**Kick-off: electric stone table grill**

We need a mains grill for the dining table. Up to four people cook on a heated stone plate while they eat. Retail partners have asked for 30,000 a year.

**Cooking**
- At least 550 cm² of flat cooking surface, with juices kept on the plate.
- Adjustable heat. The middle of the stone must reach 200 °C, and be ready within 25 minutes. A light shows when it is heating.
- People press on the food: allow 50 N anywhere on the plate.

**Cleaning**
- The plate lifts off by hand for washing. In use it may slide by no more than 3 mm in total in any direction.
- A plain metal plate of the same outline and thickness will be sold later. It must drop into the same place, but is not part of this project.
- Fat and spills go to a washable tray of at least 0.5 litre. It comes out without tools and with the hot plate still in place.

**Size and handling**
- At most 560 mm long, 280 mm wide and 120 mm high, to fit a kitchen cupboard.
- At most 6.5 kg with the stone.
- Two people pass it across the table, or one carries it. Each end must bear a lift of 60 N.

**Electrical and safety**
- 230 V, 50 Hz, earthed CEE 7/7 plug, at most 1500 W, so that two grills can share a 16 A circuit.
- Indoor use, with water, salt and hot fat about. EN 60335-1 and EN 60335-2-9 apply.
- The cord must withstand a 100 N pull.
- If the heat control fails, the grill must make itself safe.

Processes and suppliers are open.

# The design

**What the table asks of it**

A heavy, very hot plate must lie loose above mains wiring, and people will spill on it. The load cases are 50 N on the stone's edge, 60 N up at either end, 100 N on the cord, and a thermostat that sticks closed. Heights below are from the table.

**1. How much stone**

The stone is granite, 377 x 233 x 14 mm. Inside its juice groove, 340 x 196 mm stays flat, or 666 cm². It weighs 3.28 kg. Each extra millimetre adds 0.377 x 0.233 x 2700 = 237 g, so a 20 mm stone would bring the grill to 7.2 kg, over the limit, and heat more slowly. Strength doesn't set the thickness: 50 N in the middle of the 331 mm span gives 50 x 331 / 4 / (233 x 14² / 6) = 0.54 N/mm², where granite bears about 8.

**2. An open U, with controls at one end**

A four-sided box would trap the tray under the hot stone. I choose a wide U, open on both long sides, so the tray pulls out either way. The controls reach 65 mm out from their wall. On a long side they would make the grill 230 + 65 = 295 mm wide, over the 280 allowed, so they go at an end.

The U is 2 mm aluminium 5052-H32. A 60 N lift, 58 mm outside the wall, gives 3.5 N·m, or 23 N/mm² across the 230 mm width. Steel of 2 mm would add 1.2 kg and break the mass limit. Steel of 1 mm would pass, but bend 2.7 times as far: carried by its ends, the aluminium U alone would already bow about 3 mm.

**3. A stone that is never clamped**

Clamps or drilled holes invite cracks in hot granite, and the plate must lift off by hand. The stone lies by its weight on ledges at each end, between flared ears and leaning stops.

Ledges bent from the chassis would save two pieces, but 2 mm aluminium carries about 14 times the heat of 0.8 mm stainless. So each end has a separate seat in stainless 430. With 60 N at its tip, for the 50 N press and a quarter of the stone, a 69 mm wide ledge sees 60 x 23.2 / (69 x 0.8² / 6) = 190 N/mm². Hot 430 yields near 205, and a press at the stone's corner loads only part of that width. The ledges need ribs or thicker sheet.

**4. Four runs of heater**

I take 1300 W, or 5.7 A. A bought 6.6 mm stainless tube makes four runs 50 mm apart, 6.7 mm under the stone. About 1.37 m is heated: 1300 / (π x 0.66 x 137) = 4.6 W/cm². A single hairpin has about 0.65 m heated and would run at 9.6 W/cm². Using all 1500 W would give 5.3.

Hot, a run grows about 350 x 17e-6 x 600 = 3.6 mm. Only the terminal ends are fixed, by welds in the element bracket. The far loops slide in windows in the reflector.

**5. Heat goes up, plastic stays outside**

A 0.5 mm bright stainless reflector sends heat back to the stone and shields tray, chassis and housings. The element's cold ends dip 12 mm before they leave through the wall. The housings touch that wall only at their screw bosses, which stand 0.5 mm proud of the rim. They are PBT-GF30 V0; polypropylene would soften at the 130 to 145 °C that I estimate for the walls at their hottest.

**6. Sensing the stone, and failing safe**

A timed power regulator can't tell a bare stone from a loaded one. I use a capillary thermostat, 50 to 250 °C, with its bulb 1 mm under the stone. The lamp lies across the element, so it shows heating and not merely mains.

A one-shot 157 °C fuse sits on the control-end wall. I estimate that wall at up to 132 °C in use and at 158 °C or more with stuck contacts.

**7. Where spills go**

The element bracket's top edge rises at 20° over the wall and in under the housing's roof, so spills run back inward. The reflector has a 200 x 8 mm drain above the tray. The tray stands on four dimples between floor beads 2 mm high. Lift one edge over them and it slides out. It is 256 mm wide, so that its mouth lies at least 2 mm outside the stone's long edges. A tray of 214 mm, inside the chassis, would end 9.5 mm short of them and let juice drip past.

**8. Hands and cord**

Beech handles lie in rebates of the housings, each held by two screws from inside. A moulded deck separates these screws from the wiring. The cord weaves between three housing ribs and two ridges on a clamp bar, which squeeze it by about a fifth.

**Making 30,000 a year**

- Chassis, seats, thermostat bracket: progressive dies. One thickness each, holes clear of the bends.
- Element bracket, reflector: pierced, formed and blanked in a die, then bent on a brake.
- Tray: drawn in one stroke from 0.6 mm steel, then enamelled. Sloping walls and generous radii.
- Housings, knob, clamp: injection moulded. Draft and cored bosses; one side pin, for the cord hole.
- Dial: blanked from aluminium strip.
- Handles: sawn, routed, drilled in a jig and lacquered, with the grain along the bar.

**Bought**

Stone, element, thermostat with bulb, fuse, terminal block, lamp, plug with cord, grommet, clips, foot pads, earth terminal, studs, washers, nuts and 18 screws.

**Building it**

1. Fit handles and pads to both housings; fit lamp, grommet and cord to the control one.
2. Press the studs into the element bracket. Thread a seat and the bracket onto the element and weld. Hook on the reflector, screw it to the seat and snap in the bulb clips.
3. Lay this heater in the chassis, with tubes and studs through the wall.
4. Mount thermostat, fuse, terminal block and earth on the studs. Clip in the bulb.
5. Fit the far seat and end housing, then the reflector's second screw.
6. Join the leads, close the control housing, press on the knob.
7. Test earth, insulation and power. Add tray and stone.

**Check against the brief**

- Volume, 30,000 a year: the processes suit it; tooling is not costed.
- Cooking surface: met, 666 cm².
- Juices kept on the plate: **missed** for all but small amounts. The closed groove holds about 1090 x 7 x 2 mm, less its rounded bottom, or 14 ml; more than that can overflow. The groove must grow into the 666 - 550 = 116 cm² of spare flat; its size needs a trial with food for four.
- Plate lifts off by hand: met, 3.28 kg, gripped by its open long edges.
- Sliding: met at the drawn sizes. Play is 1.4 mm across and 1.6 mm along, or 2.1 mm from corner to corner. Tolerances that add 0.6 mm each way would reach the 3 mm, so stone and seats need limits on their drawings. A stone of 375 x 232 mm would have 1.4 + 1 = 2.4 mm across and 1.6 + 2 = 3.6 mm along, because the bracket packs out only one seat, and so 4.3 mm from corner to corner. The stone stays more than 20 mm on the ledges at both ends of its slide.
- Later metal plate: it drops in cold, but hot isn't shown. In aluminium it grows 377 x 23e-6 x 200 = 1.7 mm, against 1.6 mm of play; in steel it weighs 9.7 kg. Its metal and the seats' play must be settled together.
- 200 °C and 25 minutes: to be tested. I estimate 211 to 247 °C and 15 to 20 minutes. Under food that draws 250 W, the stone may fall to 115 to 140 °C.
- Adjustable heat and light: met.
- Tray: capacity and removal met, about 1 litre to the brim, out without tools, stone in place. **Missed** for some of the juice that overflows the stone at its ends: these edges stand 4.5 mm outside the tray's rim, so part of it drips past. The seats must lead these drips into the tray; their shape is to be worked out.
- Size: met, 507 mm over the knob, about 257 over the tray and the cord's bend relief, 100 high.
- Mass: met, 5.8 kg.
- Supply and power: met, 1300 W at 230 V, with the earthed plug.
- 50 N on the plate: met for tipping, not shown for the ledges until they are stiffened. At the long edge it acts 26 mm outside the feet: 1.3 N·m against 5.2 from the grill's weight.
- 60 N at each end: met for the chassis, 23 N/mm² of about 190. The handle screws take some 60 x 40 / 8 / 2 = 150 N each; their hold in beech and in the warm housing wall is to be tested.
- Cord pull, 100 N: to be tested.
- Safe after control failure: **not met yet**, and still to be tested. The fuse melts near 152 °C, but catalogues allow such fuses only about 130 °C for long, a narrow window. In use the wall already passes that by 2 °C. A hand-reset capillary cut-out, with its own bulb under the stone, must replace the fuse; its setting, and room for it in the housing, are to be worked out.
- Water and salt: to be tested. Paint must part the stainless seats and element bracket from the aluminium chassis, or wet salt eats the aluminium.
- EN 60335, including spillage: to be tested. I estimate the sheath's peak at 680 to 735 °C, close to the 750 °C usual for 304, so it is measured on the first samples.

**Next steps**

The model that follows lacks these changes; all three hold up its release.

1. Choose the cut-out and try it with the thermostat bridged.
2. Redraw the seats, ledges included, and test with 50 N and spilt fat.
3. Redraw the groove, and try samples with food for four before the rest are ordered.

design.py (build123d, millimetres) builds the pieces and their assembly, and ends with product, the parts list, where each made piece names the folder of its shop programs. Its other words: bodies: what moves as one, the first standing still; joins: how the copies of a body hold; joints: a tree, each at 0 in the pose drawn; after: joints that move first; holds_by: the pair that keeps a setting, or hand, or load; lifts_off: kept on by its weight, or free to be pulled out; loose: taken away before the rest moves; flexible: thin and springy; stops: copies that meet at the end of a range; cables: drawn only; order: each copy with the way it comes from, and how far; show: about six seconds of the product at work; comes_out: pulls right out; carries: the load of its use; yearly: how many are made in a year; spec: the ratings, loads, sizes and flows of such a product; turn: leaves its place by turning. Part 1 of 2:

FILE: design.py
"""Electric table grill with a granite plate, 230 V 1300 W."""
from functools import cache
from math import cos, radians, sin, tan

from build123d import *

# Pieces at an end are drawn with x outward from the chassis wall, and z from the table.

width = 230
up = (Align.CENTER, Align.CENTER, Align.MIN)

# Stone, cut to this drawing by a stone works. The metal plate that can take its place is left out
stone_l, stone_w, stone_t, stone_z = 377, 233, 14, 86
stone_corner, stone_edge, groove_corner = 5, 1.5, 4.5
groove_inset, groove_w, groove_depth = 15, 7, 2

# Chassis: aluminium, painted inside, with bright edges
chassis_l, chassis_t, chassis_r = 384, 2, 16
chassis_z, chassis_top = 23, 89.5
bead_l, bead_w, bead_h, bead_y = 40, 4, 2, 67  # stand close outside the tray's dimples and keep it in
notch_z, notch_play = 84.5, 1  # the walls are cut down under the flashing and behind the stone's stop
bend_z = chassis_z + chassis_t + chassis_r

# Fastenings in the end walls
tapping_d, tapping_clear, tapping_pilot = 3.5, 4.2, 3
short_screw, long_screw, pilot_depth = 16, 25, 17
m4, m4_clear, stud_l = 4, 4.5, 12
upper_y, upper_z = 104, 79.5
lower_y, far_lower_y, lower_z = 84, 45, 49
earth_y, washer_t, ring_t, ring_l = -58, 0.5, 0.8, 13

# Element: stock tube, bent to four runs by its maker
tube_d, tube_clear, element_z = 6.6, 7.6, 76
run_pitch, loop_x = 50, 140
tube_y = 1.5 * run_pitch
terminal_z, crank_x, crank_angle, crank_r = 64, 150, 35, 14  # the cold ends dip away from the plastic
tube_out, seal_l, pin_l = 5, 3, 6
rest_z = element_z - tube_d / 2

# Plate seat
seat_t, seat_z = 0.8, 57
cheek_w, cheek_slant, cheek_top = 4.5, 3.5, 83.5
ledge_from, ledge_to, ledge_w = 42, 111, 24  # spills drain between the two ledges
ear_x, ear_w, ear_y, guide_top, guide_flare = -5, 9, 117, 91.5, 20  # flared ears guide the stone's sides
stop_w, stop_z, stop_lean, guide_corner = 24, 85, 15, 2  # a leaning tab guides its end
shelf_w, shelf_x, shelf_holes, tapped_h = 32, -33, (-12, -27), 1.1  # carries the reflector; each end uses one hole
relief_w, sheet_corner = 2, 1
seat_x = -chassis_t - seat_t

# Element bracket: it lies between the control-end wall and its seat, and the tubes are welded in its collars
carrier_t, bracket_l, bracket_z = 1, 220, 43
collar_d, collar_h, collar_clear = 6.8, 1.2, 11  # the collars slip over the thickest stock tube
flash_x, flash_z, flash_slope = 7, 85.5, 20  # its flashing rises over the wall and under the housing's roof, and sheds spills inward

# Reflector: it turns the element's heat up to the stone and keeps it off tray, chassis and housings
reflector_t, reflector_z, reflector_w = 0.5, 68, 165
side_x, side_top = 158, 76
window_x, window_y, window_w, window_h, window_top = 162, 79, 48, 7.4, 83  # the far loops slide in two windows as they grow
tail_w, tail_x, far_tail_w, far_tail_x = 64, -185, 40, 171
bridge_x, bridge_l, bridge_w = -130, 30, 5  # carry the inner loop
drain_l, drain_w, screw_slot = 200, 8, 7.5
reflector_top = reflector_z + reflector_t
reflector_screw_x = (-chassis_l / 2 + carrier_t - shelf_holes[0], chassis_l / 2 + shelf_holes[1])

# Housings
wall, rim_x = 2.5, 0.5
draft, core_draft, shut_off = 1, 0.6, 3  # slopes for the moulds
back_x, end_x, tip_x = 18, 31, 58
sole_z, arch_z, root_z, shelf_z, top_z = 1.2, 20, 53, 77, 93
overhang_r, corner_r, root_r, edge_r = 29, 4, 2, 1
leg_y = 67
toe_x, toe_z, heel_x, toe_r = -36, 18, -23, 18
lip_x, lip_t = -18, 1.6  # closes the wiring room under the chassis, but for a drain of 0.8
boss_d, boss_foot = 8, 0.6
deck_z, rib_t = 78.5, 1.4  # the deck braces the upper bosses and shuts the handle's screws off from the wiring
finger_ys, finger_x, finger_w, core_d = (-50, 0, 45), 15, 12, 2.2  # fingers hold the cord's cores on the floor
panel_x, panel_y, panel_z, panel_r, shoulder_r = 46, 62, 25, 300, 10
brow_z, brow_y, brow_angle, brow_r = 74.5, 36, 35, 20
knob_z, hub_hole = 53.5, 14
index_angle = 135  # the mark that the dial is read against
lamp_y, lamp_x, lamp_hole, lamp_l = -42, 42, 10, 19  # standard 10 mm snap-in lamp
pad_d, pad_t, pad_x, pad_y = 12, 1.5, 17, 91

# Cord entry and clamp
cord_d, cord_x, cord_z, sleeve_hole, sleeve_l = 6.8, 17, 37, 10, 14
clamp_y, clamp_pitch, clamp_gap = -99, 16, 4.2
clamp_l, clamp_w, clamp_t = 25, 12, 3
ridge_pitch, ridge_t, ridge_h = 8, 1.6, 2.5  # the cord weaves between two ridges and three ribs, squeezed by a fifth
clamp_x = cord_x - clamp_gap / 2 - ridge_h
plug_d, plug_l = 37, 55
plug_at = (-70, 165, plug_d / 2)  # cord and plug lie behind the grill

# Handle
handle_l, handle_w, handle_h = 229, tip_x - back_x, top_z - shelf_z
nose_r, handle_fall, handle_end_r, handle_edge = 12, 1, 4, 0.8
handle_screw_y, handle_pilot, handle_pilot_depth = 50, 2.5, 25
handle_screw_z = shelf_z + handle_h / 2

# Thermostat and its bracket
spindle_d, spindle_flat = 6, 4.6  # standard 6 mm D spindle
stat_w, stat_l, stat_back, stat_h = 40, 34, 4, 28
stat_screw_y, bush_d = 14, 10  # standard fixing: two M4 at 28
stat_tab_x, stat_tab_y, stat_tab_z = 16, 30, 14  # standard 6.3 x 0.8 tabs
knob_turn = 300
bracket_t, strap_w, strap_y, foot_y, foot_stud_y = 1, 18, 21.5, 38, 31
bulb_d, bulb_l, bulb_x, bulb_y, bulb_z = 3, 80, -100, run_pitch, 83.5  # the bulb lies 1 under the stone, between two runs
bulb_clip_xs, bulb_clip_w, bulb_slot = (bulb_x - 25, bulb_x + 25), 6, 1.6
capillary_at, capillary_hole, capillary_clear = (-55, 73.5), 4, 8

fuse_d, fuse_l, fuse_y, fuse_z = 6, 44, 46, 72.5
p_clip_t, p_clip_reach = 0.6, 9.5
fuse_x = p_clip_t + fuse_d / 2
block_y, block_z, block_ear, block_ear_t = 62, 50, 17, 4
block_h, pole_pitch, pole_x = 18, 10, 5

# Knob and dial
knob_x, knob_h, knob_base_d, knob_face_d, knob_wall = 47, 18, 38, 36, 2
flutes, flute_d, flute_from, flute_depth = 18, 4.4, 6, 0.8
hub_d, hub_out, hub_seat = 12, 4, 8
clip_t, clip_play, clip_bite = 0.4, 0.05, 0.3
dial_d, dial_t, dial_sink = 33, 0.5, 0.4
mark_r, mark_d, mark_pitch, marks, first_mark = 12, 3, 36, 7, -150  # pierced, so that the black knob shows through
band_from, band_angle = 115, 60
spindle_l = knob_x - hub_out + hub_seat
knob_off = first_mark - index_angle

# Tray
tray_t, tray_l, tray_w, tray_h, tray_corner = 0.6, 368, 256, 13, 20  # its mouth lies outside the stone's long edges
tray_lip, tray_flange, tray_slope, lip_slope = 2, 5, 70, 50
tray_r, emboss_r, emboss_slope, emboss_h = 3, 2, 30, 1.5
ribs, rib_pitch, rib_l, rib_w = 3, 67, 150, 12
dimple_d, dimple_x, dimple_y, dimple_h, dimple_slope = 13, 130, 58, 2.5, 45
tray_z = chassis_z + chassis_t + dimple_h


def rise(run, angle=draft):
    return run * tan(radians(angle))


def across(x, y=0, z=0, way=1):
    """A plane square to x: sketches on it are in y and z."""
    return Plane((x, y, z), x_dir=(0, 1, 0), z_dir=(way, 0, 0))


def pair(y, z):
    return [(-y, z), (y, z)]


def bent(points, t, r=None):
    """The section of sheet of thickness t along its middle line, with inside radius r."""
    with BuildSketch() as section:
        with BuildLine():
            FilletPolyline(points, radius=(r or t) + t / 2)
        trace(line_width=t)
    return section.sketch


def make_stone():
    with BuildPart() as stone:
        with BuildSketch():
            RectangleRounded(stone_l, stone_w, stone_corner)
        extrude(amount=stone_t)
        fillet(stone.edges().filter_by(Plane.XY), stone_edge)
        with BuildSketch(Plane.XY.offset(stone_t - groove_depth)):
            for side, mode in ((1, Mode.ADD), (-1, Mode.SUBTRACT)):
                RectangleRounded(stone_l - 2 * groove_inset + side * groove_w, stone_w - 2 * groove_inset + side * groove_w, groove_corner + side * groove_w / 2, mode=mode)
        extrude(amount=groove_depth, mode=Mode.SUBTRACT)
        fillet(stone.edges().filter_by(Plane.XY).group_by(Axis.Z)[2], groove_depth - 0.2)
    return stone.part


upper_holes = [(*at, tapping_clear) for at in pair(upper_y, upper_z)]
lower_holes = [(*at, tapping_clear) for at in pair(lower_y, lower_z)]
studs = [*pair(foot_stud_y, knob_z), (fuse_y, fuse_z - p_clip_reach), (block_y - block_ear, block_z), (earth_y, lower_z)]
collars = [(*at, collar_d) for at in pair(tube_y, terminal_z)] + [(*capillary_at, capillary_hole)]
bracket_holes = upper_holes + lower_holes + [(*at, m4) for at in studs]
seat_holes = upper_holes + [(y, z, tube_clear) for y, z, _ in collars]
control_wall_holes = upper_holes + lower_holes + [(*at, m4_clear) for at in studs] + [(*at, collar_clear) for at in pair(tube_y, terminal_z)] + [(*capillary_at, capillary_clear)]
far_wall_holes = upper_holes + [(*at, tapping_clear) for at in pair(far_lower_y, lower_z)]
notches = (bracket_l + 2 * notch_play, stop_w + 2 * notch_play)
stat_holes = [(0, knob_z, bush_d + 0.6)] + [(*at, m4_clear) for at in pair(stat_screw_y, knob_z)]
foot_holes = [(*at, m4_clear) for at in studs[:2]]
both_ends = control_end, far_end = Pos(-chassis_l / 2) * Rot(Z=180), Pos(chassis_l / 2)


def punches(holes):
    """Round holes (y, z, diameter) through the sheets at an end wall."""
    with BuildPart() as pins:
        for y, z, d in holes:
            with Locations(across(0, y, z)):
                Cylinder(d / 2, 12)
    return pins.part


def make_chassis():
    x, z = (chassis_l - chassis_t) / 2, chassis_z + chassis_t / 2
    with BuildPart() as chassis:
        with BuildSketch(Plane.XZ):
            add(bent([(-x, chassis_top), (-x, z), (x, z), (x, chassis_top)], chassis_t, chassis_r))
        extrude(amount=width / 2, both=True)
        fillet(chassis.edges().filter_by(Axis.X).group_by(Axis.Z)[-1], sheet_corner)
        for face_z, mode in ((chassis_z + chassis_t, Mode.ADD), (chassis_z, Mode.SUBTRACT)):
            with BuildSketch(Plane.XY.offset(face_z)):
                with GridLocations(2 * dimple_x, 2 * bead_y, 2, 2):
                    SlotOverall(bead_l + 2 * bead_h, bead_w + 2 * bead_h)
            extrude(amount=bead_h, taper=45, mode=mode)
        for end, notch_l in zip(both_ends, notches):
            with BuildSketch(Plane(end * across(0, 0, chassis_top).location)):
                RectangleRounded(notch_l, 2 * (chassis_top - notch_z), sheet_corner)
            extrude(amount=-chassis_t, mode=Mode.SUBTRACT)
        add([control_end * punches(control_wall_holes), far_end * punches(far_wall_holes)], mode=Mode.SUBTRACT)
    return chassis.part


def make_plate_seat():
    t = seat_t
    x, z, y = seat_x + t / 2, stone_z - t / 2, (width - t) / 2
    cheek_x, shelf_mid = -chassis_t - cheek_w, reflector_z - t / 2
    with BuildPart() as seat:
        with BuildSketch(Plane.XY.offset(seat_z)):  # web and cheeks
            add(bent([(cheek_x, -y), (x, -y), (x, y), (cheek_x, y)], t))
        extrude(amount=cheek_top - seat_z)
        with BuildSketch(Plane.XZ):
            Polygon((cheek_x, seat_z), (cheek_x + cheek_slant, seat_z), (cheek_x, seat_z + cheek_slant), align=None)
        extrude(amount=width, both=True, mode=Mode.SUBTRACT)
        with Locations((x, 0, seat_z)):
            Box(2 * t, shelf_w + 2 * relief_w, reflector_z + relief_w - seat_z, align=up, mode=Mode.SUBTRACT)
        with BuildSketch(Plane.XZ):  # shelf
            add(bent([(x, cheek_top), (x, shelf_mid), (shelf_x, shelf_mid)], t))
        extrude(amount=shelf_w / 2, both=True)
        with Locations(*[(hole_x, 0, reflector_z - t - tapped_h) for hole_x in shelf_holes]):
            Cylinder((m4 + t) / 2, tapped_h, align=up)
            Cylinder(m4 / 2, tapped_h + t, align=up, mode=Mode.SUBTRACT)
        with BuildSketch(*[Plane.XZ.offset(side * (ledge_from + ledge_to) / 2) for side in (-1, 1)]):  # ledges
            add(bent([(x, seat_z), (x, z), (-chassis_t - ledge_w, z)], t))
        extrude(amount=(ledge_to - ledge_from) / 2, both=True)
        with BuildSketch(across(ear_x - ear_w)):  # ears
            add(bent([(ledge_to, z), (ear_y, z), (ear_y + rise(guide_top - z, guide_flare), guide_top)], t))
            mirror(about=Plane.YZ)
        extrude(amount=ear_w)
        with BuildSketch(Plane.XZ):  # stop
            add(bent([(x, cheek_top), (x, stop_z), (x + rise(guide_top - stop_z, stop_lean), guide_top)], t))
        extrude(amount=stop_w / 2, both=True)
        fillet([e for e in seat.edges() if e.center().Z > guide_top - t and e.length < 2 * t], guide_corner)
        add(punches(seat_holes), mode=Mode.SUBTRACT)
    return seat.part


def make_element():
    x, y, end, dip = loop_x, run_pitch / 2, -chassis_l / 2 - tube_out, terminal_z - element_z
    with BuildPart() as element:
        with BuildLine() as path:
            for side in (-tube_y, tube_y):
                FilletPolyline((end, side, dip), (-crank_x + rise(dip, 90 - crank_angle), side, dip), (-crank_x, side, 0), (x, side, 0), radius=crank_r)
            ThreePointArc((x, -tube_y), (x + y, -run_pitch), (x, -y))
            Line((x, -y), (-x, -y))
            ThreePointArc((-x, -y), (-x - y, 0), (-x, y))
            Line((-x, y), (x, y))
            ThreePointArc((x, y), (x + y, run_pitch), (x, tube_y))
        with BuildSketch(across(end, -tube_y, dip)):
            Circle(tube_d / 2)
        sweep(path=path.wire())
        with Locations(across(end, -tube_y, dip, -1), across(end, tube_y, dip, -1)):
            Cylinder(2.5, seal_l, align=up)  # ceramic end seals
            Cylinder(1.25, seal_l + pin_l, align=up)  # terminal pins
    return element.part


def make_element_bracket():
    t, x = carrier_t, -chassis_t - carrier_t / 2
    with BuildPart() as bracket:
        with BuildSketch(Plane.XZ):
            add(bent([(x, bracket_z), (x, flash_z), (flash_x, flash_z + rise(flash_x - x, flash_slope))], t))
        extrude(amount=bracket_l / 2, both=True)
        fillet([e for e in bracket.edges().filter_by(GeomType.LINE) if e.length < 2 * t], sheet_corner)
        for y, z, d in collars:
            with Locations(across(-chassis_t, y, z)):
                Cylinder((d + t) / 2, collar_h, align=up)
        add(punches(bracket_holes + collars), mode=Mode.SUBTRACT)
    return bracket.part


def make_reflector():
    t, window_from = reflector_t, far_tail_w / 2 + relief_w
    y, z, lift = (reflector_w - t) / 2, reflector_z + t / 2, rest_z - reflector_top
    with BuildPart() as reflector:
        with BuildSketch(across(-crank_x)):  # floor and sides
            add(bent([(-y, side_top), (-y, z), (y, z), (y, side_top)], t))
        extrude(amount=crank_x + side_x)
        with BuildSketch(*[Plane.XZ.offset(side * (window_from + window_y) / 2) for side in (-1, 1)]):  # end flanges
            add(bent([(side_x, z), (window_x, z), (window_x, window_top)], t))
        extrude(amount=(window_y - window_from) / 2, both=True)
        with BuildSketch(Plane.XY.offset(reflector_z)):  # tails
            Rectangle(-tail_x, tail_w, align=(Align.MAX, Align.CENTER))
            Rectangle(far_tail_x, far_tail_w, align=(Align.MIN, Align.CENTER))
        extrude(amount=t)
        tips = [e for e in reflector.edges().filter_by(GeomType.LINE) if e.length < 2 * t]
        fillet([e for e in tips if e.center().Z > rest_z or not -crank_x <= e.center().X <= window_x], guide_corner)
        with BuildSketch(across(window_x)):
            with Locations(*pair(run_pitch, rest_z + window_h / 2)):
                RectangleRounded(window_w, window_h, sheet_corner)
        extrude(amount=t, both=True, mode=Mode.SUBTRACT)
        with BuildSketch(Plane.XY.offset(reflector_z)):
            SlotOverall(drain_l, drain_w)
            with Locations((reflector_screw_x[0], 0)):
                Circle(m4_clear / 2)
            with Locations((reflector_screw_x[1], 0)):
                SlotOverall(screw_slot, m4_clear)
            with Locations(*[(x, bulb_y) for x in bulb_clip_xs]):
                RectangleRounded(bulb_clip_w + 0.5, bulb_slot, 0.25)
        extrude(amount=t, mode=Mode.SUBTRACT)
        for face_z, mode in ((reflector_top, Mode.ADD), (reflector_z, Mode.SUBTRACT)):
            with BuildSketch(across(bridge_x)):
                with Locations(*pair(run_pitch / 2, face_z)):
                    Trapezoid(bridge_l, lift, 45, align=(Align.CENTER, Align.MIN))
            extrude(amount=bridge_w / 2, both=True, mode=mode)
    return reflector.part


def housing_plan(inset):
    """All that lies between the housing's two drafted side faces."""
    y = width / 2 - inset
    with BuildPart() as plan:
        with BuildSketch():
            Polygon(*[(x, side * (y - rise(x - rim_x))) for x, side in ((-50, -1), (70, -1), (70, 1), (-50, 1))], align=None)
        extrude(amount=top_z + 5, both=True)
    return plan.part


@cache
def housing_form(inset, controls):
    """The housing's outer body, or what lies inset under its skin; it starts behind the rim."""
    start = rim_x - 10
    tip = (tip_x, shelf_z - rise(tip_x - back_x))
    with BuildPart() as form:
        with BuildSketch(Plane.XZ) as side:
            with BuildLine():
                Polyline((end_x, root_z), (end_x, sole_z + rise(end_x - rim_x)), (start, sole_z + rise(start - rim_x)), (start, top_z - rise(start - rim_x)),
                         (back_x, top_z - rise(back_x - rim_x)), (back_x, shelf_z), tip)
                RadiusArc(tip, (end_x, root_z), overhang_r)
            make_face()
            fillet(side.vertices().sort_by_distance((end_x, root_z, 0))[0], root_r)
            if inset:
                offset(amount=-inset)
        extrude(amount=width, both=True)
        add(housing_plan(inset), mode=Mode.INTERSECT)
        faces = form.faces().sort_by(Axis.Y)
        flanks = faces[0].edges() + faces[-1].edges()
        if inset:  # inside corners
            corners = [e for e in form.edges().filter_by(Axis.Y) if not arch_z < e.center().Z < shelf_z]
            fillet([e for e in flanks + corners if e.center().X > rim_x], corner_r - inset)
        else:
            fillet([e for e in flanks if e.center().X > end_x - 1 and e.center().Z < shelf_z - 2], corner_r)
            fillet(form.faces().sort_by(Axis.Z)[-1].edges().filter_by(Axis.Y, reverse=True), edge_r)
        with BuildSketch(across(rim_x - 10)):  # the arch between the legs
            RectangleRounded(2 * (leg_y + inset - rise(end_x - start)), 2 * (arch_z + inset - rise(10)), root_r + inset)
        extrude(amount=end_x - start + 1, taper=-draft, mode=Mode.SUBTRACT)
        if controls:
            with BuildSketch(across(end_x - inset)) as brow:  # the overhang is cut back over the knob
                foot = brow_y + (brow_z - root_z + 5) / tan(radians(brow_angle))
                Polygon((-foot, root_z - 5), (foot, root_z - 5), (brow_y, brow_z), (-brow_y, brow_z), align=None)
                if inset:
                    offset(amount=inset, kind=Kind.INTERSECTION)
                else:
                    fillet(brow.vertices().group_by(Axis.Y)[-1], brow_r)
            extrude(amount=tip_x - end_x + 5, taper=-draft, mode=Mode.SUBTRACT)
            add(control_panel(inset))
    return form.part


def control_panel(inset):
    """The bowed panel that carries knob and lamp."""
    start, edge_x = end_x - 10, panel_x - panel_y ** 2 / (2 * panel_r)
    with BuildPart() as panel:
        with BuildSketch() as plan:
            with BuildLine():
                Polyline((edge_x, 2 - panel_y), (start, -2 - panel_y), (start, panel_y + 2), (edge_x, panel_y - 2))
                ThreePointArc((edge_x, panel_y - 2), (panel_x, 0), (edge_x, 2 - panel_y))
            make_face()
            fillet(plan.vertices().group_by(Axis.X)[-1], shoulder_r)
            if inset:
                offset(amount=-inset)
        extrude(amount=top_z)
        with BuildSketch(Plane.XZ):
            Polygon(*[(x, panel_z + rise(x - end_x)) for x in (0, tip_x)], *[(x, shelf_z - rise(x - back_x)) for x in (tip_x, 0)], align=None)
            if inset:
                offset(amount=-inset)
        extrude(amount=width, both=True, mode=Mode.INTERSECT)
    return panel.part


def toe_blank():
    """The outline of the toes, which follow the chassis round its bend, right across the housing."""
    r, a = chassis_r + chassis_t + rim_x, radians(shut_off)
    under = (rim_x - r + r * sin(a), bend_z - r * cos(a))
    heel = (heel_x, sole_z + rise(rim_x - heel_x, shut_off))
    with BuildPart() as toes:
        with BuildSketch(Plane.XZ):
            with BuildLine():
                Polyline(heel, (rim_x, sole_z), (rim_x, bend_z))
                RadiusArc((rim_x, bend_z), under, r)
                Polyline(under, (toe_x, under[1] - rise(under[0] - toe_x, shut_off)), (toe_x, toe_z))
                RadiusArc((toe_x, toe_z), heel, toe_r)
            make_face()
        extrude(amount=width, both=True)
    return toes.part


def housing(controls):
    floor_z, inner_x = arch_z + wall, end_x - wall
    low_y = lower_y if controls else far_lower_y
    bosses = [(0, *at, back_x - wall) for at in pair(upper_y, upper_z)] + [(0, *at, inner_x) for at in pair(low_y, lower_z)]
    bosses += [(clamp_x, clamp_y, cord_z + side * clamp_pitch / 2, inner_x) for side in (-1, 1) if controls]
    with BuildPart() as shell:
        add(housing_form(0, controls))
        add(housing_form(wall, controls), mode=Mode.SUBTRACT)
        split(bisect_by=across(rim_x))
        add(toe_blank() & (housing_plan(0) - housing_plan(wall)))
        with BuildPart():  # the floor runs on over the legs, and as a lip under the chassis
            with BuildSketch(Plane.XZ):
                ends = (lip_x, inner_x + wall / 2)
                Polygon(*[(x, floor_z - lip_t - rise(x - rim_x, core_draft)) for x in ends], *[(x, floor_z + rise(x - rim_x)) for x in ends[::-1]], align=None)
            extrude(amount=width, both=True)
            add(housing_plan(wall - 0.5), mode=Mode.INTERSECT)
        for x, y, z, root in bosses:  # they stand proud of the rim, so the warm wall touches nothing else
            with BuildSketch(across(x, y, z)):
                Circle(boss_d / 2)
            extrude(amount=root - x + wall / 2, taper=-draft)
            fillet([e for e in shell.edges(Select.LAST) if abs(e.center().X - root) < 1], boss_foot)
        with BuildSketch(across(rim_x, 0, deck_z)):
            Rectangle(width - 2 * wall + 1, rib_t)
        extrude(amount=back_x - wall / 2 - rim_x, taper=-core_draft)
        for x, y, z, root in bosses:
            lead_in = max(root - x - pilot_depth, 0.8)  # long bosses have a stepped hole
            with BuildSketch(across(x, y, z)):
                Circle(tapping_clear / 2)
            extrude(amount=lead_in, taper=core_draft, mode=Mode.SUBTRACT)
            with BuildSketch(across(x + lead_in, y, z)):
                Circle(tapping_pilot / 2)
            extrude(amount=root - x - lead_in, taper=core_draft, mode=Mode.SUBTRACT)
        with Locations(*[across(back_x, *at) for at in pair(handle_screw_y, handle_screw_z)]):
            Cylinder(tapping_clear / 2, 2 * wall, mode=Mode.SUBTRACT)
    return shell.part

def ridge(length, height, slope):
    """A rib of the cord clamp: its round crest lies along y on z = 0."""
    with BuildPart() as rib:
        with BuildSketch():
            Rectangle(ridge_t, length)
        extrude(amount=height, taper=-slope)
        fillet(rib.faces().sort_by(Axis.Z)[0].edges().filter_by(Axis.Y), ridge_t / 2 - 0.1)
    return rib.part


def make_end_housing():
    return housing(False)

def make_control_housing():
    with BuildPart() as shell:
        add(housing(True))
        with Locations(*[across(cord_x + clamp_gap / 2, clamp_y + n * ridge_pitch, cord_z) for n in (-1, 0, 1)]):
            add(ridge(clamp_pitch - boss_d + 2, end_x - wall / 2 - cord_x - clamp_gap / 2, draft))
        with BuildSketch(across(finger_x)):
            with Locations(*[(y, arch_z + wall + core_d + rib_t) for y in finger_ys]):
                Rectangle(finger_w, rib_t)
        extrude(amount=end_x - wall / 2 - finger_x, taper=-core_draft)
        with Locations(Plane((cord_x, -width / 2, cord_z), z_dir=(0, 1, 0))):
            Cylinder(sleeve_hole / 2, 4 * wall, mode=Mode.SUBTRACT)
        with Locations(across(lamp_x - wall, lamp_y, knob_z)):  # flat seat for the lamp
            Cylinder(lamp_hole / 2 + 3, wall - 0.3, align=up)
            Cylinder(lamp_hole / 2, 4 * wall, mode=Mode.SUBTRACT)
        with Locations(across(lamp_x, lamp_y, knob_z)):
            Cylinder(lamp_hole / 2 + 1.5, wall, align=up, mode=Mode.SUBTRACT)
        with Locations(across(panel_x, 0, knob_z)):
            Cylinder(hub_hole / 2, 4 * wall, mode=Mode.SUBTRACT)
        with Locations(across(panel_x - 1, 0, knob_z).location * Rot(Z=index_angle) * Pos(knob_base_d / 2 + 3)):
            Box(4, 1.2, 2, align=up, mode=Mode.SUBTRACT)
    return shell.part


def make_handle():
    with BuildPart() as handle:
        with BuildSketch(Plane.XZ) as section:
            Polygon((0, 0), (handle_w, -rise(handle_w)), (handle_w, handle_h - handle_fall), (0, handle_h), align=None)
            fillet(section.vertices().group_by(Axis.X)[-1].sort_by(Axis.Y)[-1], nose_r)
        extrude(amount=handle_l / 2, both=True)
        fillet([e for e in handle.edges().filter_by(Plane.XZ) if e.center().X > 1 and e.center().Z > 0], handle_end_r)
        with BuildSketch(Plane.XZ):  # eased edge against the housing
            with Locations((0, handle_h)):
                RegularPolygon(handle_edge, 4)
        extrude(amount=handle_l, both=True, mode=Mode.SUBTRACT)
        with Locations(*[across(0, *at) for at in pair(handle_screw_y, handle_h / 2)]):
            Cylinder(handle_pilot / 2, handle_pilot_depth, align=up, mode=Mode.SUBTRACT)
    return handle.part


def make_thermostat_bracket():
    t, front = bracket_t, stat_h + bracket_t / 2
    with BuildPart() as bracket:
        with BuildSketch(Plane.XY.offset(knob_z)):
            add(bent([(t / 2, -foot_y), (t / 2, -strap_y), (front, -strap_y), (front, strap_y), (t / 2, strap_y), (t / 2, foot_y)], t))
        extrude(amount=strap_w / 2, both=True)
        fillet([e for e in bracket.edges().filter_by(Axis.X) if e.length < 2 * t], sheet_corner)
        add([punches(foot_holes), Pos(stat_h) * punches(stat_holes)], mode=Mode.SUBTRACT)
    return bracket.part


def stop_sector(inner, middle):
    """The thermostat's stop, or the spindle's lug: together they leave the knob its turn."""
    arc = (360 - knob_turn) / 2
    with BuildPart() as sector:
        with BuildSketch(Plane.XZ.rotated((0, 0, middle - arc / 2))):
            with Locations((inner, stat_h + 3)):
                Rectangle(bush_d / 2 - inner, 2.5, align=Align.MIN)
        revolve(axis=Axis.Z, revolution_arc=arc)
    return sector.part


def make_thermostat():
    with BuildPart() as stat:
        with Locations((0, 0, stat_back)):  # closed switch case
            Box(stat_w, stat_l, stat_h - stat_back, align=up)
        with Locations(*[(a * stat_tab_y / 2, b * stat_tab_z, stat_tab_x) for a, b in ((-1, 1), (-1, -1), (1, -1))]):  # live in, out to the element, out to the lamp
            Box(stat_tab_y, 0.8, 6.3)
        with Locations((0, 0, stat_h - 5)):
            Cylinder(bush_d / 2, 8, align=up)
            Cylinder(spindle_d / 2 + 0.05, 8, align=up, mode=Mode.SUBTRACT)
            with Locations(*pair(stat_screw_y, 0)):
                Cylinder(m4 / 2, 5, align=up, mode=Mode.SUBTRACT)
        add(stop_sector(spindle_d / 2 + 0.3, 180))
    return stat.part


def d_section(grow=0):
    """The section of the standard 6 mm D spindle, grown all round."""
    with BuildSketch() as section:
        Circle(spindle_d / 2 + grow)
        with Locations((spindle_flat - spindle_d / 2 + grow, 0)):
            Rectangle(spindle_d, 2 * spindle_d, align=(Align.MIN, Align.CENTER), mode=Mode.SUBTRACT)
    return section.sketch


def make_spindle():
    start, flat_from = stat_h - 5, knob_x - hub_out
    with BuildPart() as spindle:
        with Locations((0, 0, start)):
            Cylinder(spindle_d / 2, flat_from - start, align=up)
        with BuildSketch(Plane.XY.offset(flat_from)):
            add(d_section())
        extrude(amount=spindle_l - flat_from)
        chamfer(spindle.edges().group_by(Axis.Z)[-1], 0.5)
        add(stop_sector(2, knob_off + knob_turn / 2))
    return spindle.part


def dial_band(d):
    """The long mark at the hot end of the scale."""
    with BuildSketch() as band:
        SlotArc(CenterArc((0, 0), mark_r, band_from, band_angle, mode=Mode.PRIVATE), d)
    return band.sketch


def make_knob():
    inside_h = knob_h - dial_sink - knob_wall
    lean = (knob_base_d - knob_face_d) / 2 / knob_h
    with BuildPart() as knob:
        Cone(knob_base_d / 2, knob_face_d / 2, knob_h, align=up)
        r = knob_base_d / 2 - knob_wall
        Cone(r, r - lean * inside_h, inside_h, align=up, mode=Mode.SUBTRACT)
        with PolarLocations(knob_base_d / 2 - lean * flute_from + flute_d / 2 - flute_depth, flutes):
            with Locations(Pos(Z=flute_from) * Rot(Y=-2)):
                Cone(flute_d / 2, flute_d / 2 + 0.25, knob_h, align=up, mode=Mode.SUBTRACT)
        with BuildSketch(Plane.XY.offset(knob_h - dial_sink)):  # seat of the dial, with a key for its long mark
            Circle(dial_d / 2 + 0.15)
            add(dial_band(mark_d - 0.4), mode=Mode.SUBTRACT)
        extrude(amount=dial_sink, mode=Mode.SUBTRACT)
        with BuildSketch(Plane.XY.offset(-hub_out)):
            Circle(hub_d / 2)
        extrude(amount=hub_out + inside_h, taper=-core_draft)
        fillet(knob.edges().filter_by_position(Axis.Z, inside_h - 0.01, inside_h + 0.01).filter_by(Plane.XY), boss_foot)
        with BuildSketch(Plane.XY.offset(-hub_out)):  # seat of the clip, whose flat carries the torque
            add(d_section(clip_t))
        extrude(amount=hub_seat, mode=Mode.SUBTRACT)
        chamfer(knob.faces().sort_by(Axis.Z)[0].inner_wires()[0].edges(), 0.4)
        with BuildSketch(Plane.XY.offset(hub_seat - hub_out)):
            add(d_section(clip_t / 2))
        extrude(amount=hub_out + inside_h - hub_seat, taper=core_draft, mode=Mode.SUBTRACT)
    return knob.part


def make_knob_clip():
    """A D of spring strip. Its tongue and barbs are drawn unloaded, in the spindle's flat and the hub's wall."""
    flat, outer = spindle_flat - spindle_d / 2 + clip_play / 2, spindle_d / 2 + clip_t + clip_play / 2
    with BuildPart() as clip:
        with BuildSketch():
            add(d_section(clip_t + clip_play / 2))
            add(d_section(clip_play / 2), mode=Mode.SUBTRACT)
            with Locations((-spindle_d / 2, 0)):
                Rectangle(2, 0.8, mode=Mode.SUBTRACT)
        extrude(amount=hub_seat)
        with BuildSketch(Plane.XZ):
            Polygon((flat, 2), (flat, hub_seat - 1), (flat - clip_bite, hub_seat - 3), align=None)
        extrude(amount=1.2, both=True)
        with BuildSketch(Plane.YZ):
            for side in (-1, 1):
                Polygon(*[(side * (outer + out), z) for out, z in ((-0.2, 3), (clip_bite, 3), (-0.2, 6))][::side], align=None)
        extrude(amount=0.6, both=True)
    return clip.part


def make_dial():
    with BuildPart() as dial:
        with BuildSketch():
            Circle(dial_d / 2)
            with PolarLocations(mark_r, marks, first_mark, marks * mark_pitch):
                Circle(mark_d / 2, mode=Mode.SUBTRACT)
            add(dial_band(mark_d), mode=Mode.SUBTRACT)
        extrude(amount=dial_t)
    return dial.part


def tray_form(t):
    """All that lies under the tray's underside (t = 0), or under its top side (t = tray_t)."""
    shift = lambda slope: rise(t, slope / 2)
    level = lambda part, z: [e for e in part.edges(Select.LAST) if abs(e.bounding_box().min.Z - z) + abs(e.bounding_box().max.Z - z) < 1e-3]
    outline = lambda inset: RectangleRounded(tray_l - 2 * inset, tray_w - 2 * inset, tray_corner - inset)
    with BuildPart() as form:
        with BuildSketch(Plane.XY.offset(tray_h + t)):  # flange with its turned-down lip
            outline(tray_lip - shift(lip_slope))
        extrude(amount=-tray_h - 5, taper=lip_slope - 90)
        fillet(form.edges().group_by(Axis.Z)[-1], emboss_r + t)
        with BuildSketch(Plane.XY.offset(tray_h + t)):
            outline(tray_lip + tray_flange + shift(tray_slope))
        extrude(amount=-tray_h, taper=90 - tray_slope, mode=Mode.SUBTRACT)
        mouth, floor = level(form, tray_h + t), level(form, t)
        fillet(mouth, tray_r + t)
        fillet(floor, tray_r + 2 - t)
        for way, height, slope in ((1, emboss_h, emboss_slope), (-1, dimple_h, dimple_slope)):  # cross ribs rise, the dimples that it stands on sink
            with BuildSketch(Plane.XY.offset(t)):
                grow = 2 * way * shift(slope)
                if way > 0:
                    with GridLocations(rib_pitch, 0, ribs, 1):
                        SlotOverall(rib_l + grow, rib_w + grow, rotation=90)
                else:
                    with GridLocations(2 * dimple_x, 2 * dimple_y, 2, 2):
                        Circle((dimple_d + grow) / 2)
            extrude(amount=way * height, taper=90 - slope, mode=Mode.ADD if way > 0 else Mode.SUBTRACT)
            root, crest = level(form, t), level(form, t + way * height)
            fillet(root, emboss_r - way * t)
            fillet(crest, emboss_r + way * t)
    return form.part


def make_tray():
    with BuildPart() as tray:
        with BuildSketch(Plane.XY.offset(-dimple_h - 1)):
            RectangleRounded(tray_l, tray_w, tray_corner)
        extrude(amount=2 * tray_h)
        add(tray_form(tray_t), mode=Mode.INTERSECT)
        add(tray_form(0), mode=Mode.SUBTRACT)
    return tray.part


def make_cord_clamp():
    with BuildPart() as clamp:
        with BuildSketch():
            SlotOverall(clamp_l, clamp_w)
            with GridLocations(clamp_pitch, 0, 2, 1):
                Circle(tapping_clear / 2, mode=Mode.SUBTRACT)
        extrude(amount=clamp_t)
        with Locations(*[Pos(0, side * ridge_pitch / 2, clamp_t + ridge_h) * Rot(180, 0, 90) for side in (-1, 1)]):
            add(ridge(cord_d, ridge_h, 5))
    return clamp.part


def turned(*profile):
    """A bought round part, from its (radius, z) outline."""
    with BuildPart() as part:
        with BuildSketch(Plane.XZ):
            Polygon(*profile, align=None)
        revolve(axis=Axis.Z)
    return part.part


def pan_screw(d, length, head_d, head_h, point_d, point_l):
    with BuildPart() as screw:
        add(turned((0, -length), (point_d / 2, -length), (d / 2, point_l - length), (d / 2, 0), (head_d / 2, 0), (head_d / 2, head_h / 2), (head_d / 3, head_h), (0, head_h)))
        with BuildSketch(Plane.XY.offset(head_h)):
            Rectangle(d, 0.9)
            Rectangle(0.9, d)
        extrude(amount=-head_h / 2, mode=Mode.SUBTRACT)
    return screw.part


def make_tapping_screw(length):
    return pan_screw(tapping_d, length, 6.6, 2.9, 0.7, 2.8)


def make_m4_screw(length):
    return pan_screw(m4, length, 8, 3.1, 3.1, 0.5)


def make_nut():
    with BuildPart() as nut:
        with BuildSketch():
            RegularPolygon(3.5, 6, major_radius=False)
            Circle(m4 / 2, mode=Mode.SUBTRACT)
        extrude(amount=3.2)
    return nut.part


def make_stud():
    return turned((0, 0), (m4 / 2, 0), (m4 / 2, stud_l - 0.5), (1.55, stud_l), (0, stud_l))


def make_toothed_washer():
    return turned((2.15, 0), (4, 0), (4, washer_t), (2.15, washer_t))  # pressed flat and without its teeth


def make_ring_terminal():
    with BuildPart() as ring:
        with BuildSketch():
            Circle(4)
            Rectangle(3.5, ring_l, align=(Align.CENTER, Align.MAX))
            Circle(2.15, mode=Mode.SUBTRACT)
        extrude(amount=ring_t)
        with Locations(Pos(0, -ring_l, 1.75) * Rot(X=-90)):
            Cylinder(1.75, 6, align=up)
    return ring.part


def make_lamp():
    r = lamp_hole / 2
    with BuildPart() as lamp:
        add(turned((0, -lamp_l), (r - 0.1, -lamp_l), (r - 0.1, -7), (r + 0.6, -wall - 1), (r + 0.6, -wall - 0.2), (r - 0.1, -wall - 0.2), (r - 0.1, 0), (r + 1, 0), (r + 1, 5), (0, 5)))
        fillet(lamp.edges().group_by(Axis.Z)[-1], 3.5)
    return lamp.part


def make_thermal_fuse():
    r, z = fuse_d / 2, fuse_l / 2  # as its double sleeve covers it and the crimps of both leads
    return turned((0, -z), (r - 1, -z), (r, 4 - z), (r, z - 4), (r - 1, z), (0, z))


def make_fuse_clip():
    with BuildPart() as clip:
        with BuildSketch(Plane.YZ):
            with Locations((p_clip_reach, fuse_x)):
                Circle(fuse_x)
            Polygon((-4.5, 0), (p_clip_reach, 0), (p_clip_reach, 2 * p_clip_t), (-4.5, 2 * p_clip_t), align=None)
            with Locations((p_clip_reach, fuse_x)):
                Circle(fuse_d / 2, mode=Mode.SUBTRACT)
        extrude(amount=4.5, both=True)
        Cylinder(m4_clear / 2, 2 * p_clip_t, align=up, mode=Mode.SUBTRACT)
    return clip.part


def make_terminal_block():
    with BuildPart() as block:
        Box(2 * pole_pitch, block_h, 14, align=up)
        with Locations((-block_ear, 0)):  # fixing ear
            with Locations((1, 0)):
                Box(13, 10, block_ear_t, align=up)
            Cylinder(m4_clear / 2, block_ear_t, align=up, mode=Mode.SUBTRACT)
        with GridLocations(pole_pitch, block_h / 2, 2, 2):  # wells of the clamping screws
            with Locations((0, 0, 10)):
                Cylinder(2.5, 4, align=up, mode=Mode.SUBTRACT)
        with GridLocations(pole_pitch, block_h, 2, 2):  # wire entries
            with Locations((0, 0, pole_x)):
                Cylinder(2, 4, rotation=(90, 0, 0), mode=Mode.SUBTRACT)
    return block.part


def make_bulb():
    r, z = bulb_d / 2, bulb_l / 2
    return turned((0, -z), (0.6, -z), (r, 3 - z), (r, z - 2), (0.6, z), (0, z))


def make_bulb_clip():
    """Spring jaws on a stem whose barbs catch under the reflector."""
    h, w, under = bulb_z - reflector_top, bulb_slot / 2, -reflector_t
    with BuildPart() as clip:
        with BuildSketch(Plane.YZ):
            Polygon((0, under - 2.5), (w + 0.4, under), (w, under), (w, 0), (4, 0), (4, 0.4), (0.4, 0.4), (0.4, h), (0, h), align=None)
            mirror(about=Plane.YZ)
            with Locations((0, h)):
                Circle(bulb_d / 2 + 0.3)
                Circle(bulb_d / 2, mode=Mode.SUBTRACT)
                Rectangle(bulb_d - 0.5, bulb_d, align=(Align.CENTER, Align.MIN), mode=Mode.SUBTRACT)
        extrude(amount=bulb_clip_w / 2, both=True)
    return clip.part


def make_cord_sleeve():
    r, bore = sleeve_hole / 2, cord_d / 2
    return turned((bore, -wall - 2.5), (r - 0.3, -wall - 2.5), (r + 0.8, -wall), (r, -wall), (r, 0), (r + 2, 0), (r + 2, 2), (r, 2), (bore + 1, sleeve_l), (bore, sleeve_l))


def make_pad():
    return turned((0, -pad_t), (0.42 * pad_d, -pad_t), (pad_d / 2, 0), (0, 0))


def make_plug():
    with BuildPart() as plug:  # CEE 7/7: pins of 4.8 at 19 centres; without its earth contacts
        add(turned((0, 0), (5, 0), (6, 15), (13, 25), (plug_d / 2, 37), (plug_d / 2, plug_l), (0, plug_l)))
        with Locations(*[(x, 0, plug_l) for x in (-9.5, 9.5)]):
            Cylinder(2.4, 19, align=up)
    return plug.part


def at(end, x, y, z, way=1):
    """A place at one end of the grill, with z along the grill: outward, or inward if way is -1."""
    return end * across(x, y, z, way).location


seat_places = (control_end * Pos(-carrier_t), far_end)
stud_stacks = (bracket_t, bracket_t, 2 * p_clip_t, block_ear_t)  # what lies under each lock washer

if __name__ == "__main__":
    seat, handle, pad, bulb_clip = make_plate_seat(), make_handle(), make_pad(), make_bulb_clip()
    short, long, m4_screw = make_tapping_screw(short_screw), make_tapping_screw(long_screw), make_m4_screw(5)
    stud, washer, nut = make_stud(), make_toothed_washer(), make_nut()
    sleeve_place = control_end * Pos(cord_x, rise(cord_x - rim_x) - width / 2, cord_z) * Rot(Z=draft) * Rot(X=90)
    assembly = Compound(children=[
        Location() * make_chassis(),  # Chassis-1
        *[place * seat for place in seat_places],  # Plate seat
        Pos(Z=stone_z) * make_stone(),  # Stone-1
        Pos(Z=tray_z) * make_tray(),  # Tray-1
        control_end * make_control_housing(),  # Control housing-1
        far_end * make_end_housing(),  # End housing-1
        *[end * Pos(back_x, 0, shelf_z) * handle for end in both_ends],  # Handle
        *[end * Pos(pad_x, y, sole_z + rise(pad_x - rim_x)) * Rot(Y=-draft) * pad for end in both_ends for y in (-pad_y, pad_y)],  # Foot pad
        Pos(Z=element_z) * make_element(),  # Element-1
        control_end * make_element_bracket(),  # Element bracket-1
        Location() * make_reflector(),  # Reflector-1
        control_end * make_thermostat_bracket(),  # Thermostat bracket-1
        *[at(control_end, -chassis_t - carrier_t, *p) * stud for p in studs],  # Stud
        at(control_end, 0, 0, knob_z) * make_thermostat(),  # Thermostat-1
        at(control_end, 0, 0, knob_z) * make_spindle(),  # Thermostat spindle-1
        across(bulb_x, bulb_y, bulb_z).location * make_bulb(),  # Sensor bulb-1
        *[Pos(x, bulb_y, reflector_top) * bulb_clip for x in bulb_clip_xs],  # Bulb clip
        at(control_end, knob_x, 0, knob_z) * make_knob(),  # Knob-1
        at(control_end, knob_x - hub_out, 0, knob_z) * make_knob_clip(),  # Knob clip-1
        at(control_end, knob_x + knob_h - dial_sink, 0, knob_z) * make_dial(),  # Dial-1
        at(control_end, lamp_x, lamp_y, knob_z) * make_lamp(),  # Pilot lamp-1
        control_end * Pos(fuse_x, fuse_y, fuse_z) * Rot(X=90) * make_thermal_fuse(),  # Thermal fuse-1
        at(control_end, 0, *studs[2]) * make_fuse_clip(),  # Fuse clip-1
        at(control_end, 0, block_y, block_z) * make_terminal_block(),  # Terminal block-1
        sleeve_place * make_cord_sleeve(),  # Cord sleeve-1
        at(control_end, clamp_x - clamp_t, clamp_y, cord_z) * Rot(Z=90) * make_cord_clamp(),  # Cord clamp-1
        across(*plug_at).location * make_plug(),  # Plug-1
        *[at(place, seat_x, *p, -1) * short for place in seat_places for p in pair(upper_y, upper_z)],  # Upper screw
        *[at(place, -chassis_t, *p, -1) * long for place, y in zip(seat_places, (lower_y, far_lower_y)) for p in pair(y, lower_z)],  # Lower screw
        *[at(control_end, clamp_x - clamp_t, clamp_y, cord_z + side * clamp_pitch / 2, -1) * short for side in (-1, 1)],  # Clamp screw
        *[at(end, back_x - wall, *p, -1) * long for end in both_ends for p in pair(handle_screw_y, handle_screw_z)],  # Handle screw
        *[Pos(x, 0, reflector_top) * m4_screw for x in reflector_screw_x],  # Reflector screw
        *[at(control_end, stat_h + bracket_t, *p) * m4_screw for p in pair(stat_screw_y, knob_z)],  # Thermostat screw
        *[at(control_end, x, *p) * washer for x, p in zip(stud_stacks, studs)],  # Lock washer
        *[at(control_end, x + washer_t, *p) * nut for x, p in zip(stud_stacks, studs)],  # Nut
        at(control_end, 0, earth_y, lower_z) * washer,  # Earth washer-1
        at(control_end, washer_t, earth_y, lower_z) * make_ring_terminal(),  # Earth terminal-1
        at(control_end, washer_t + ring_t, earth_y, lower_z) * nut,  # Earth nut-1
    ])


def lead(d, finish, *points):
    """A cable in the control housing, through (x, y, z, direction) as that end is drawn."""
    return {"d": d, "finish": finish, "through": [["frame", [-chassis_l / 2 - x, -y, z], [-u, -v, w]] for x, y, z, (u, v, w) in points]}


def put(*copies, way=None, travel=None):
    return {"put": list(copies), **({"from": way, "travel": travel} if way else {})}


def copies(name, *numbers):
    return [f"{name}-{n}" for n in numbers]


right, left, above, below, front, behind = [1, 0, 0], [-1, 0, 0], [0, 0, 1], [0, 0, -1], [0, -1, 0], [0, 1, 0]
pin_x = tube_out + seal_l + pin_l / 2
cord_end = (cord_x, clamp_y + 15, cord_z, (0, 1, 0))
live_y, neutral_y = block_y - pole_pitch / 2, block_y + pole_pitch / 2
block_in, block_out = block_z - block_h / 2 + 2, block_z + block_h / 2 - 2
floor_run = lambda x, fingers=finger_ys: [(x, y, arch_z + wall + 1.5, (0, 1, 0)) for y in fingers]
thermostat = "adjustable capillary thermostat switch 250 V 16 A, 50 to 250 C, case T150, with off position and friction spindle"
steel = {"material": "stainless steel 430", "finish": "stainless steel"}
black = {"material": "PBT-GF30 V0", "finish": "black plastic"}
toothed = {"bought": "toothed lock washer DIN 6798 A 4.3", "material": "spring steel", "finish": "zinc steel", "grams": 0.2}
tray_out, tray_tilt = [0, -1, 0.05], 1.5  # its near edge is lifted over the beads, and it is pulled out; either long side serves

product = {
    "name": "Electric table grill with stone plate",
    "yearly": 30000,
    "pieces": {
        "Chassis": {"folder": "chassis", "material": "aluminium 5052-H32", "finish": "aluminium", "inside": "#5a6066 paint"},
        "Plate seat": {"folder": "plate_seat", **steel},
        "Element bracket": {"folder": "element_bracket", **steel},
        "Reflector": {"folder": "reflector", **steel},
        "Thermostat bracket": {"folder": "thermostat_bracket", "material": "galvanised steel DX51D", "finish": "zinc steel"},
        "Tray": {"folder": "tray", "material": "steel DC01", "finish": "black paint"},  # vitreous enamel on the enamelling grade DC01EK
        "Control housing": {"folder": "control_housing", **black},
        "End housing": {"folder": "end_housing", **black},
        "Handle": {"folder": "handle", "material": "beech", "finish": "#f0914e varnish"},
        "Knob": {"folder": "knob", **black},
        "Dial": {"folder": "dial", "material": "aluminium 5052-H32", "finish": "aluminium"},
        "Cord clamp": {"folder": "cord_clamp", **black},
        "Stone": {"bought": "granite grill stone 377 x 233 x 14 with juice groove", "material": "granite", "finish": "#a6a9a9 granite", "grams": 3280},
        "Element": {"bought": "tubular heating element 230 V 1300 W, 6.6 mm stainless sheath, four runs", "material": "stainless steel 304", "finish": "blackened steel", "grams": 210},
        "Thermostat": {"bought": thermostat, "material": "steel and ceramic", "finish": "zinc steel", "grams": 50,
                       "threads": [{"male": False, "d": m4, "pitch": 0.7, "from": [x, 0, stat_h], "to": [x, 0, stat_h - 5]} for x in (-stat_screw_y, stat_screw_y)]},
        "Thermostat spindle": {"bought": thermostat, "material": "brass", "finish": "brass", "grams": 6},
        "Knob clip": {"bought": "knob spring clip for a 6 mm D spindle", "material": "stainless spring steel 301", "finish": "stainless steel", "grams": 0.5, "flexible": True},
        "Sensor bulb": {"bought": "sensor bulb 3 x 80, supplied on the capillary tube", "material": "stainless steel 304", "finish": "stainless steel", "grams": 3},
        "Bulb clip": {"bought": "snap-in stand-off spring clip for a 3 mm sensor bulb", "material": "stainless spring steel 301", "finish": "stainless steel", "grams": 0.8, "flexible": True},
        "Thermal fuse": {"bought": "thermal fuse 250 V 10 A 157 C, with crimped leads, in a double glass-fibre sleeve", "finish": "white plastic", "grams": 3},

        "Fuse clip": {"bought": "steel P-clip 6 mm for M4", "material": "mild steel S235", "finish": "zinc steel", "grams": 1.5, "flexible": True},
        "Terminal block": {"bought": "ceramic screw terminal block, 2 poles, 250 V 16 A, with fixing ear", "material": "ceramic", "finish": "white ceramic", "grams": 14},

        "Pilot lamp": {"bought": "neon indicator lamp 230 V 0.3 W with resistor and silicone leads, snap-in for a 10 mm hole, T150", "finish": "#d8322e plastic", "grams": 4},
        "Cord sleeve": {"bought": "cord grommet with bend relief for a 10 mm hole", "material": "silicone", "finish": "black rubber", "grams": 2},
        "Plug": {"bought": "earthed mains plug CEE 7/7 250 V 16 A, moulded on its cord H05GG-F 3G0.75, 6.6 to 7.0 across", "finish": "black plastic", "grams": 45},
        "Foot pad": {"bought": "FOOT 12x1.5"},
        "Upper screw": {"bought": "TAPPING 3.5x16"},
        "Lower screw": {"bought": "TAPPING 3.5x25"},
        "Clamp screw": {"bought": "TAPPING 3.5x16"},
        "Handle screw": {"bought": "TAPPING 3.5x25"},
        "Reflector screw": {"bought": "ISO7045 M4x5", "material": "stainless steel 304", "finish": "stainless steel"},
        "Thermostat screw": {"bought": "ISO7045 M4x5", "material": "stainless steel 304", "finish": "stainless steel"},
        "Stud": {"bought": "STUD M4x12", "material": "stainless steel 420", "finish": "stainless steel"},  # the hardened kind, sold for clinching in stainless sheet
        "Nut": {"bought": "ISO4032 M4"},
        "Earth nut": {"bought": "ISO4032 M4"},
        "Earth washer": toothed,
        "Lock washer": toothed,
        "Earth terminal": {"bought": "crimp ring terminal M4, 0.5 to 1 mm2", "material": "brass", "finish": "tin", "grams": 0.6},
    },
    "bodies": {"frame": ["Chassis-1"], "knob": ["Thermostat spindle-1", "Knob-1", "Knob clip-1", "Dial-1"], "stone": ["Stone-1"], "tray": ["Tray-1"]},
    "joins": [
        ["Element-1", "Element bracket-1", "weld"],  # TIG, all round both collars: it fixes, seals and earths the sheath
        *[[stud, "Element bracket-1", "press"] for stud in copies("Stud", 1, 2, 3, 4, 5)],
        ["Thermal fuse-1", "Fuse clip-1", "clamp"],
        *[[clip, "Reflector-1", "snap"] for clip in copies("Bulb clip", 1, 2)],
        *[["Sensor bulb-1", clip, "clamp"] for clip in copies("Bulb clip", 1, 2)],
        ["Knob clip-1", "Knob-1", "press"],  # its barbs bite the hub
        ["Knob clip-1", "Thermostat spindle-1", "clamp"],
        ["Dial-1", "Knob-1", "glue"],
        ["Pilot lamp-1", "Control housing-1", "snap"],
        ["Cord sleeve-1", "Control housing-1", "snap"],
        *[[pad, "Control housing-1", "glue"] for pad in copies("Foot pad", 1, 2)],
        *[[pad, "End housing-1", "glue"] for pad in copies("Foot pad", 3, 4)],
    ],
    "joints": [
        {"name": "heat", "type": "hinge", "on": "frame", "moves": "knob", "at": [-chassis_l / 2, 0, knob_z], "axis": right, "range": [knob_off, knob_off + knob_turn],
         "holds_by": ["Thermostat-1", "Thermostat spindle-1"]},
        # The stone has no catch: it lies between the seats' ears and stops by its weight, and is lifted off by hand
        {"name": "stone", "type": "slide", "on": "frame", "moves": "stone", "at": [0, 0, stone_z], "axis": above, "range": [0, 80], "lifts_off": True, "comes_out": True, "holds_by": "hand"},
        {"name": "tray", "type": "turn-slide", "on": "frame", "moves": "tray", "at": [0, dimple_y + dimple_d / 2 - dimple_h, tray_z - dimple_h], "axis": tray_out, "about": left,
         "range": {"slide": [0, tray_w], "turn": [0, tray_tilt]}, "after": {"tray.turn": tray_tilt}, "loose": True},
    ],
    "stops": [{"joint": "heat", "at": knob_off + turn, "between": ["Thermostat spindle-1", "Thermostat-1"]} for turn in (0, knob_turn)],
    "cables": [
        # The cord's sheath, from the plug through sleeve and clamp; of its 1.2 m only 0.2 m is drawn
        lead(cord_d, "black rubber", (-chassis_l / 2 - plug_at[0], -plug_at[1], plug_at[2], (1, 0, 0)), (-65, -160, 5, (1, 0.1, 0)),
             (-6, -148, 26, (1, 0.3, 0.4)), (cord_x, -width / 2 - sleeve_l, cord_z, (0, 1, 0)), cord_end),
        # The cord's cores, sleeved, run under the fingers to the terminal block and end in a loop, so that the open housing can be wired. Earth has the most slack
        lead(core_d, "brown rubber", cord_end, *floor_run(25), (22, 72, 28, (-0.5, 1, 0.4)), (11, 62, 31, (-0.3, -1, 0.3)), (pole_x, live_y, block_in, (0, 0, 1))),
        lead(core_d, "blue rubber", cord_end, *floor_run(22.5), (19, 80, 26, (-0.5, 1, 0.2)), (8, 74, 30, (-0.3, -1, 0.5)), (pole_x, neutral_y, block_in, (0, 0, 1))),
        lead(core_d, "green-yellow rubber", cord_end, *floor_run(20, finger_ys[:2]), (14, 30, 25, (-1, 0.2, 0)), (9, 0, 26, (0, -1, 0)), (6, -48, 27, (0, -1, 0)),
             (washer_t + 1.75, earth_y, lower_z - ring_l, (0, 0, 1))),
        # The inner leads are silicone, with insulated receptacles on the tabs, and welded and sleeved on the element's pins; these ends are not drawn
        # Live: terminal block, thermal fuse, thermostat, element. Then neutral
        lead(core_d, "brown rubber", (pole_x, live_y, block_out, (0, 0, 1)), (14, 62, 69, (0.6, 1, 0.6)), (13, 82, 73.5, (-1, 0.6, 0)), (fuse_x, fuse_y + fuse_l / 2, fuse_z, (0, -1, 0))),
        lead(core_d, "white rubber", (fuse_x, fuse_y - fuse_l / 2, fuse_z, (0, -1, 0)), (8, 0, 73, (0, -1, 0)), (8, -42, 71, (0.3, -1, -0.3)), (stat_tab_x, -stat_tab_y, knob_z + stat_tab_z, (0, 1, 0))),
        lead(core_d, "white rubber", (stat_tab_x, -stat_tab_y, knob_z - stat_tab_z, (0, -1, 0)), (15, -60, 42, (0, -1, 0.4)), (pin_x, -tube_y, terminal_z - 1.25, (0, 0, 1))),
        lead(core_d, "blue rubber", (pole_x, neutral_y, block_out, (0, 0, 1)), (12, 66, 63, (1, 0.3, 0.2)), (18, 72, terminal_z, (0, 1, 0)), (pin_x + pin_l / 2, tube_y, terminal_z, (-1, 0, 0))),
        # The lamp lies across the element
        lead(1.6, "white rubber", (lamp_x - lamp_l, lamp_y + 2, knob_z, (-1, 0, -0.6)), (21, -30, 33, (0, 1, -0.3)), (21, 40, 31, (0, 1, 0.2)), (stat_tab_x, stat_tab_y, knob_z - stat_tab_z, (0, -1, 0))),
        lead(1.6, "blue rubber", (lamp_x - lamp_l, lamp_y - 2, knob_z, (-1, 0, -0.6)), (24, -32, 32, (0, 1, -0.3)), (24, 45, 32, (0, 1, 0.3)), (20, 64, 60, (-0.3, 0.2, 1)), (9, 66, 64, (-1, 0, -0.4)),
             (pole_x, neutral_y, block_out, (0, 0, -1))),
        # The thermostat's capillary tube, sleeved in the wiring room; its spare length is not drawn
        lead(1.2, "stainless steel", (stat_h - 5, 0, knob_z + stat_l / 2, (0, -1, 0.6)), (stat_h - 5, -42, 73, (0, -1, 0)), (8, *capillary_at, (-1, 0, 0)), (seat_x - 4, *capillary_at, (-1, 0, 0)),
             (-chassis_l / 2 - bulb_x + bulb_l / 2, -bulb_y, bulb_z, (-1, 0, 0))),
    ],
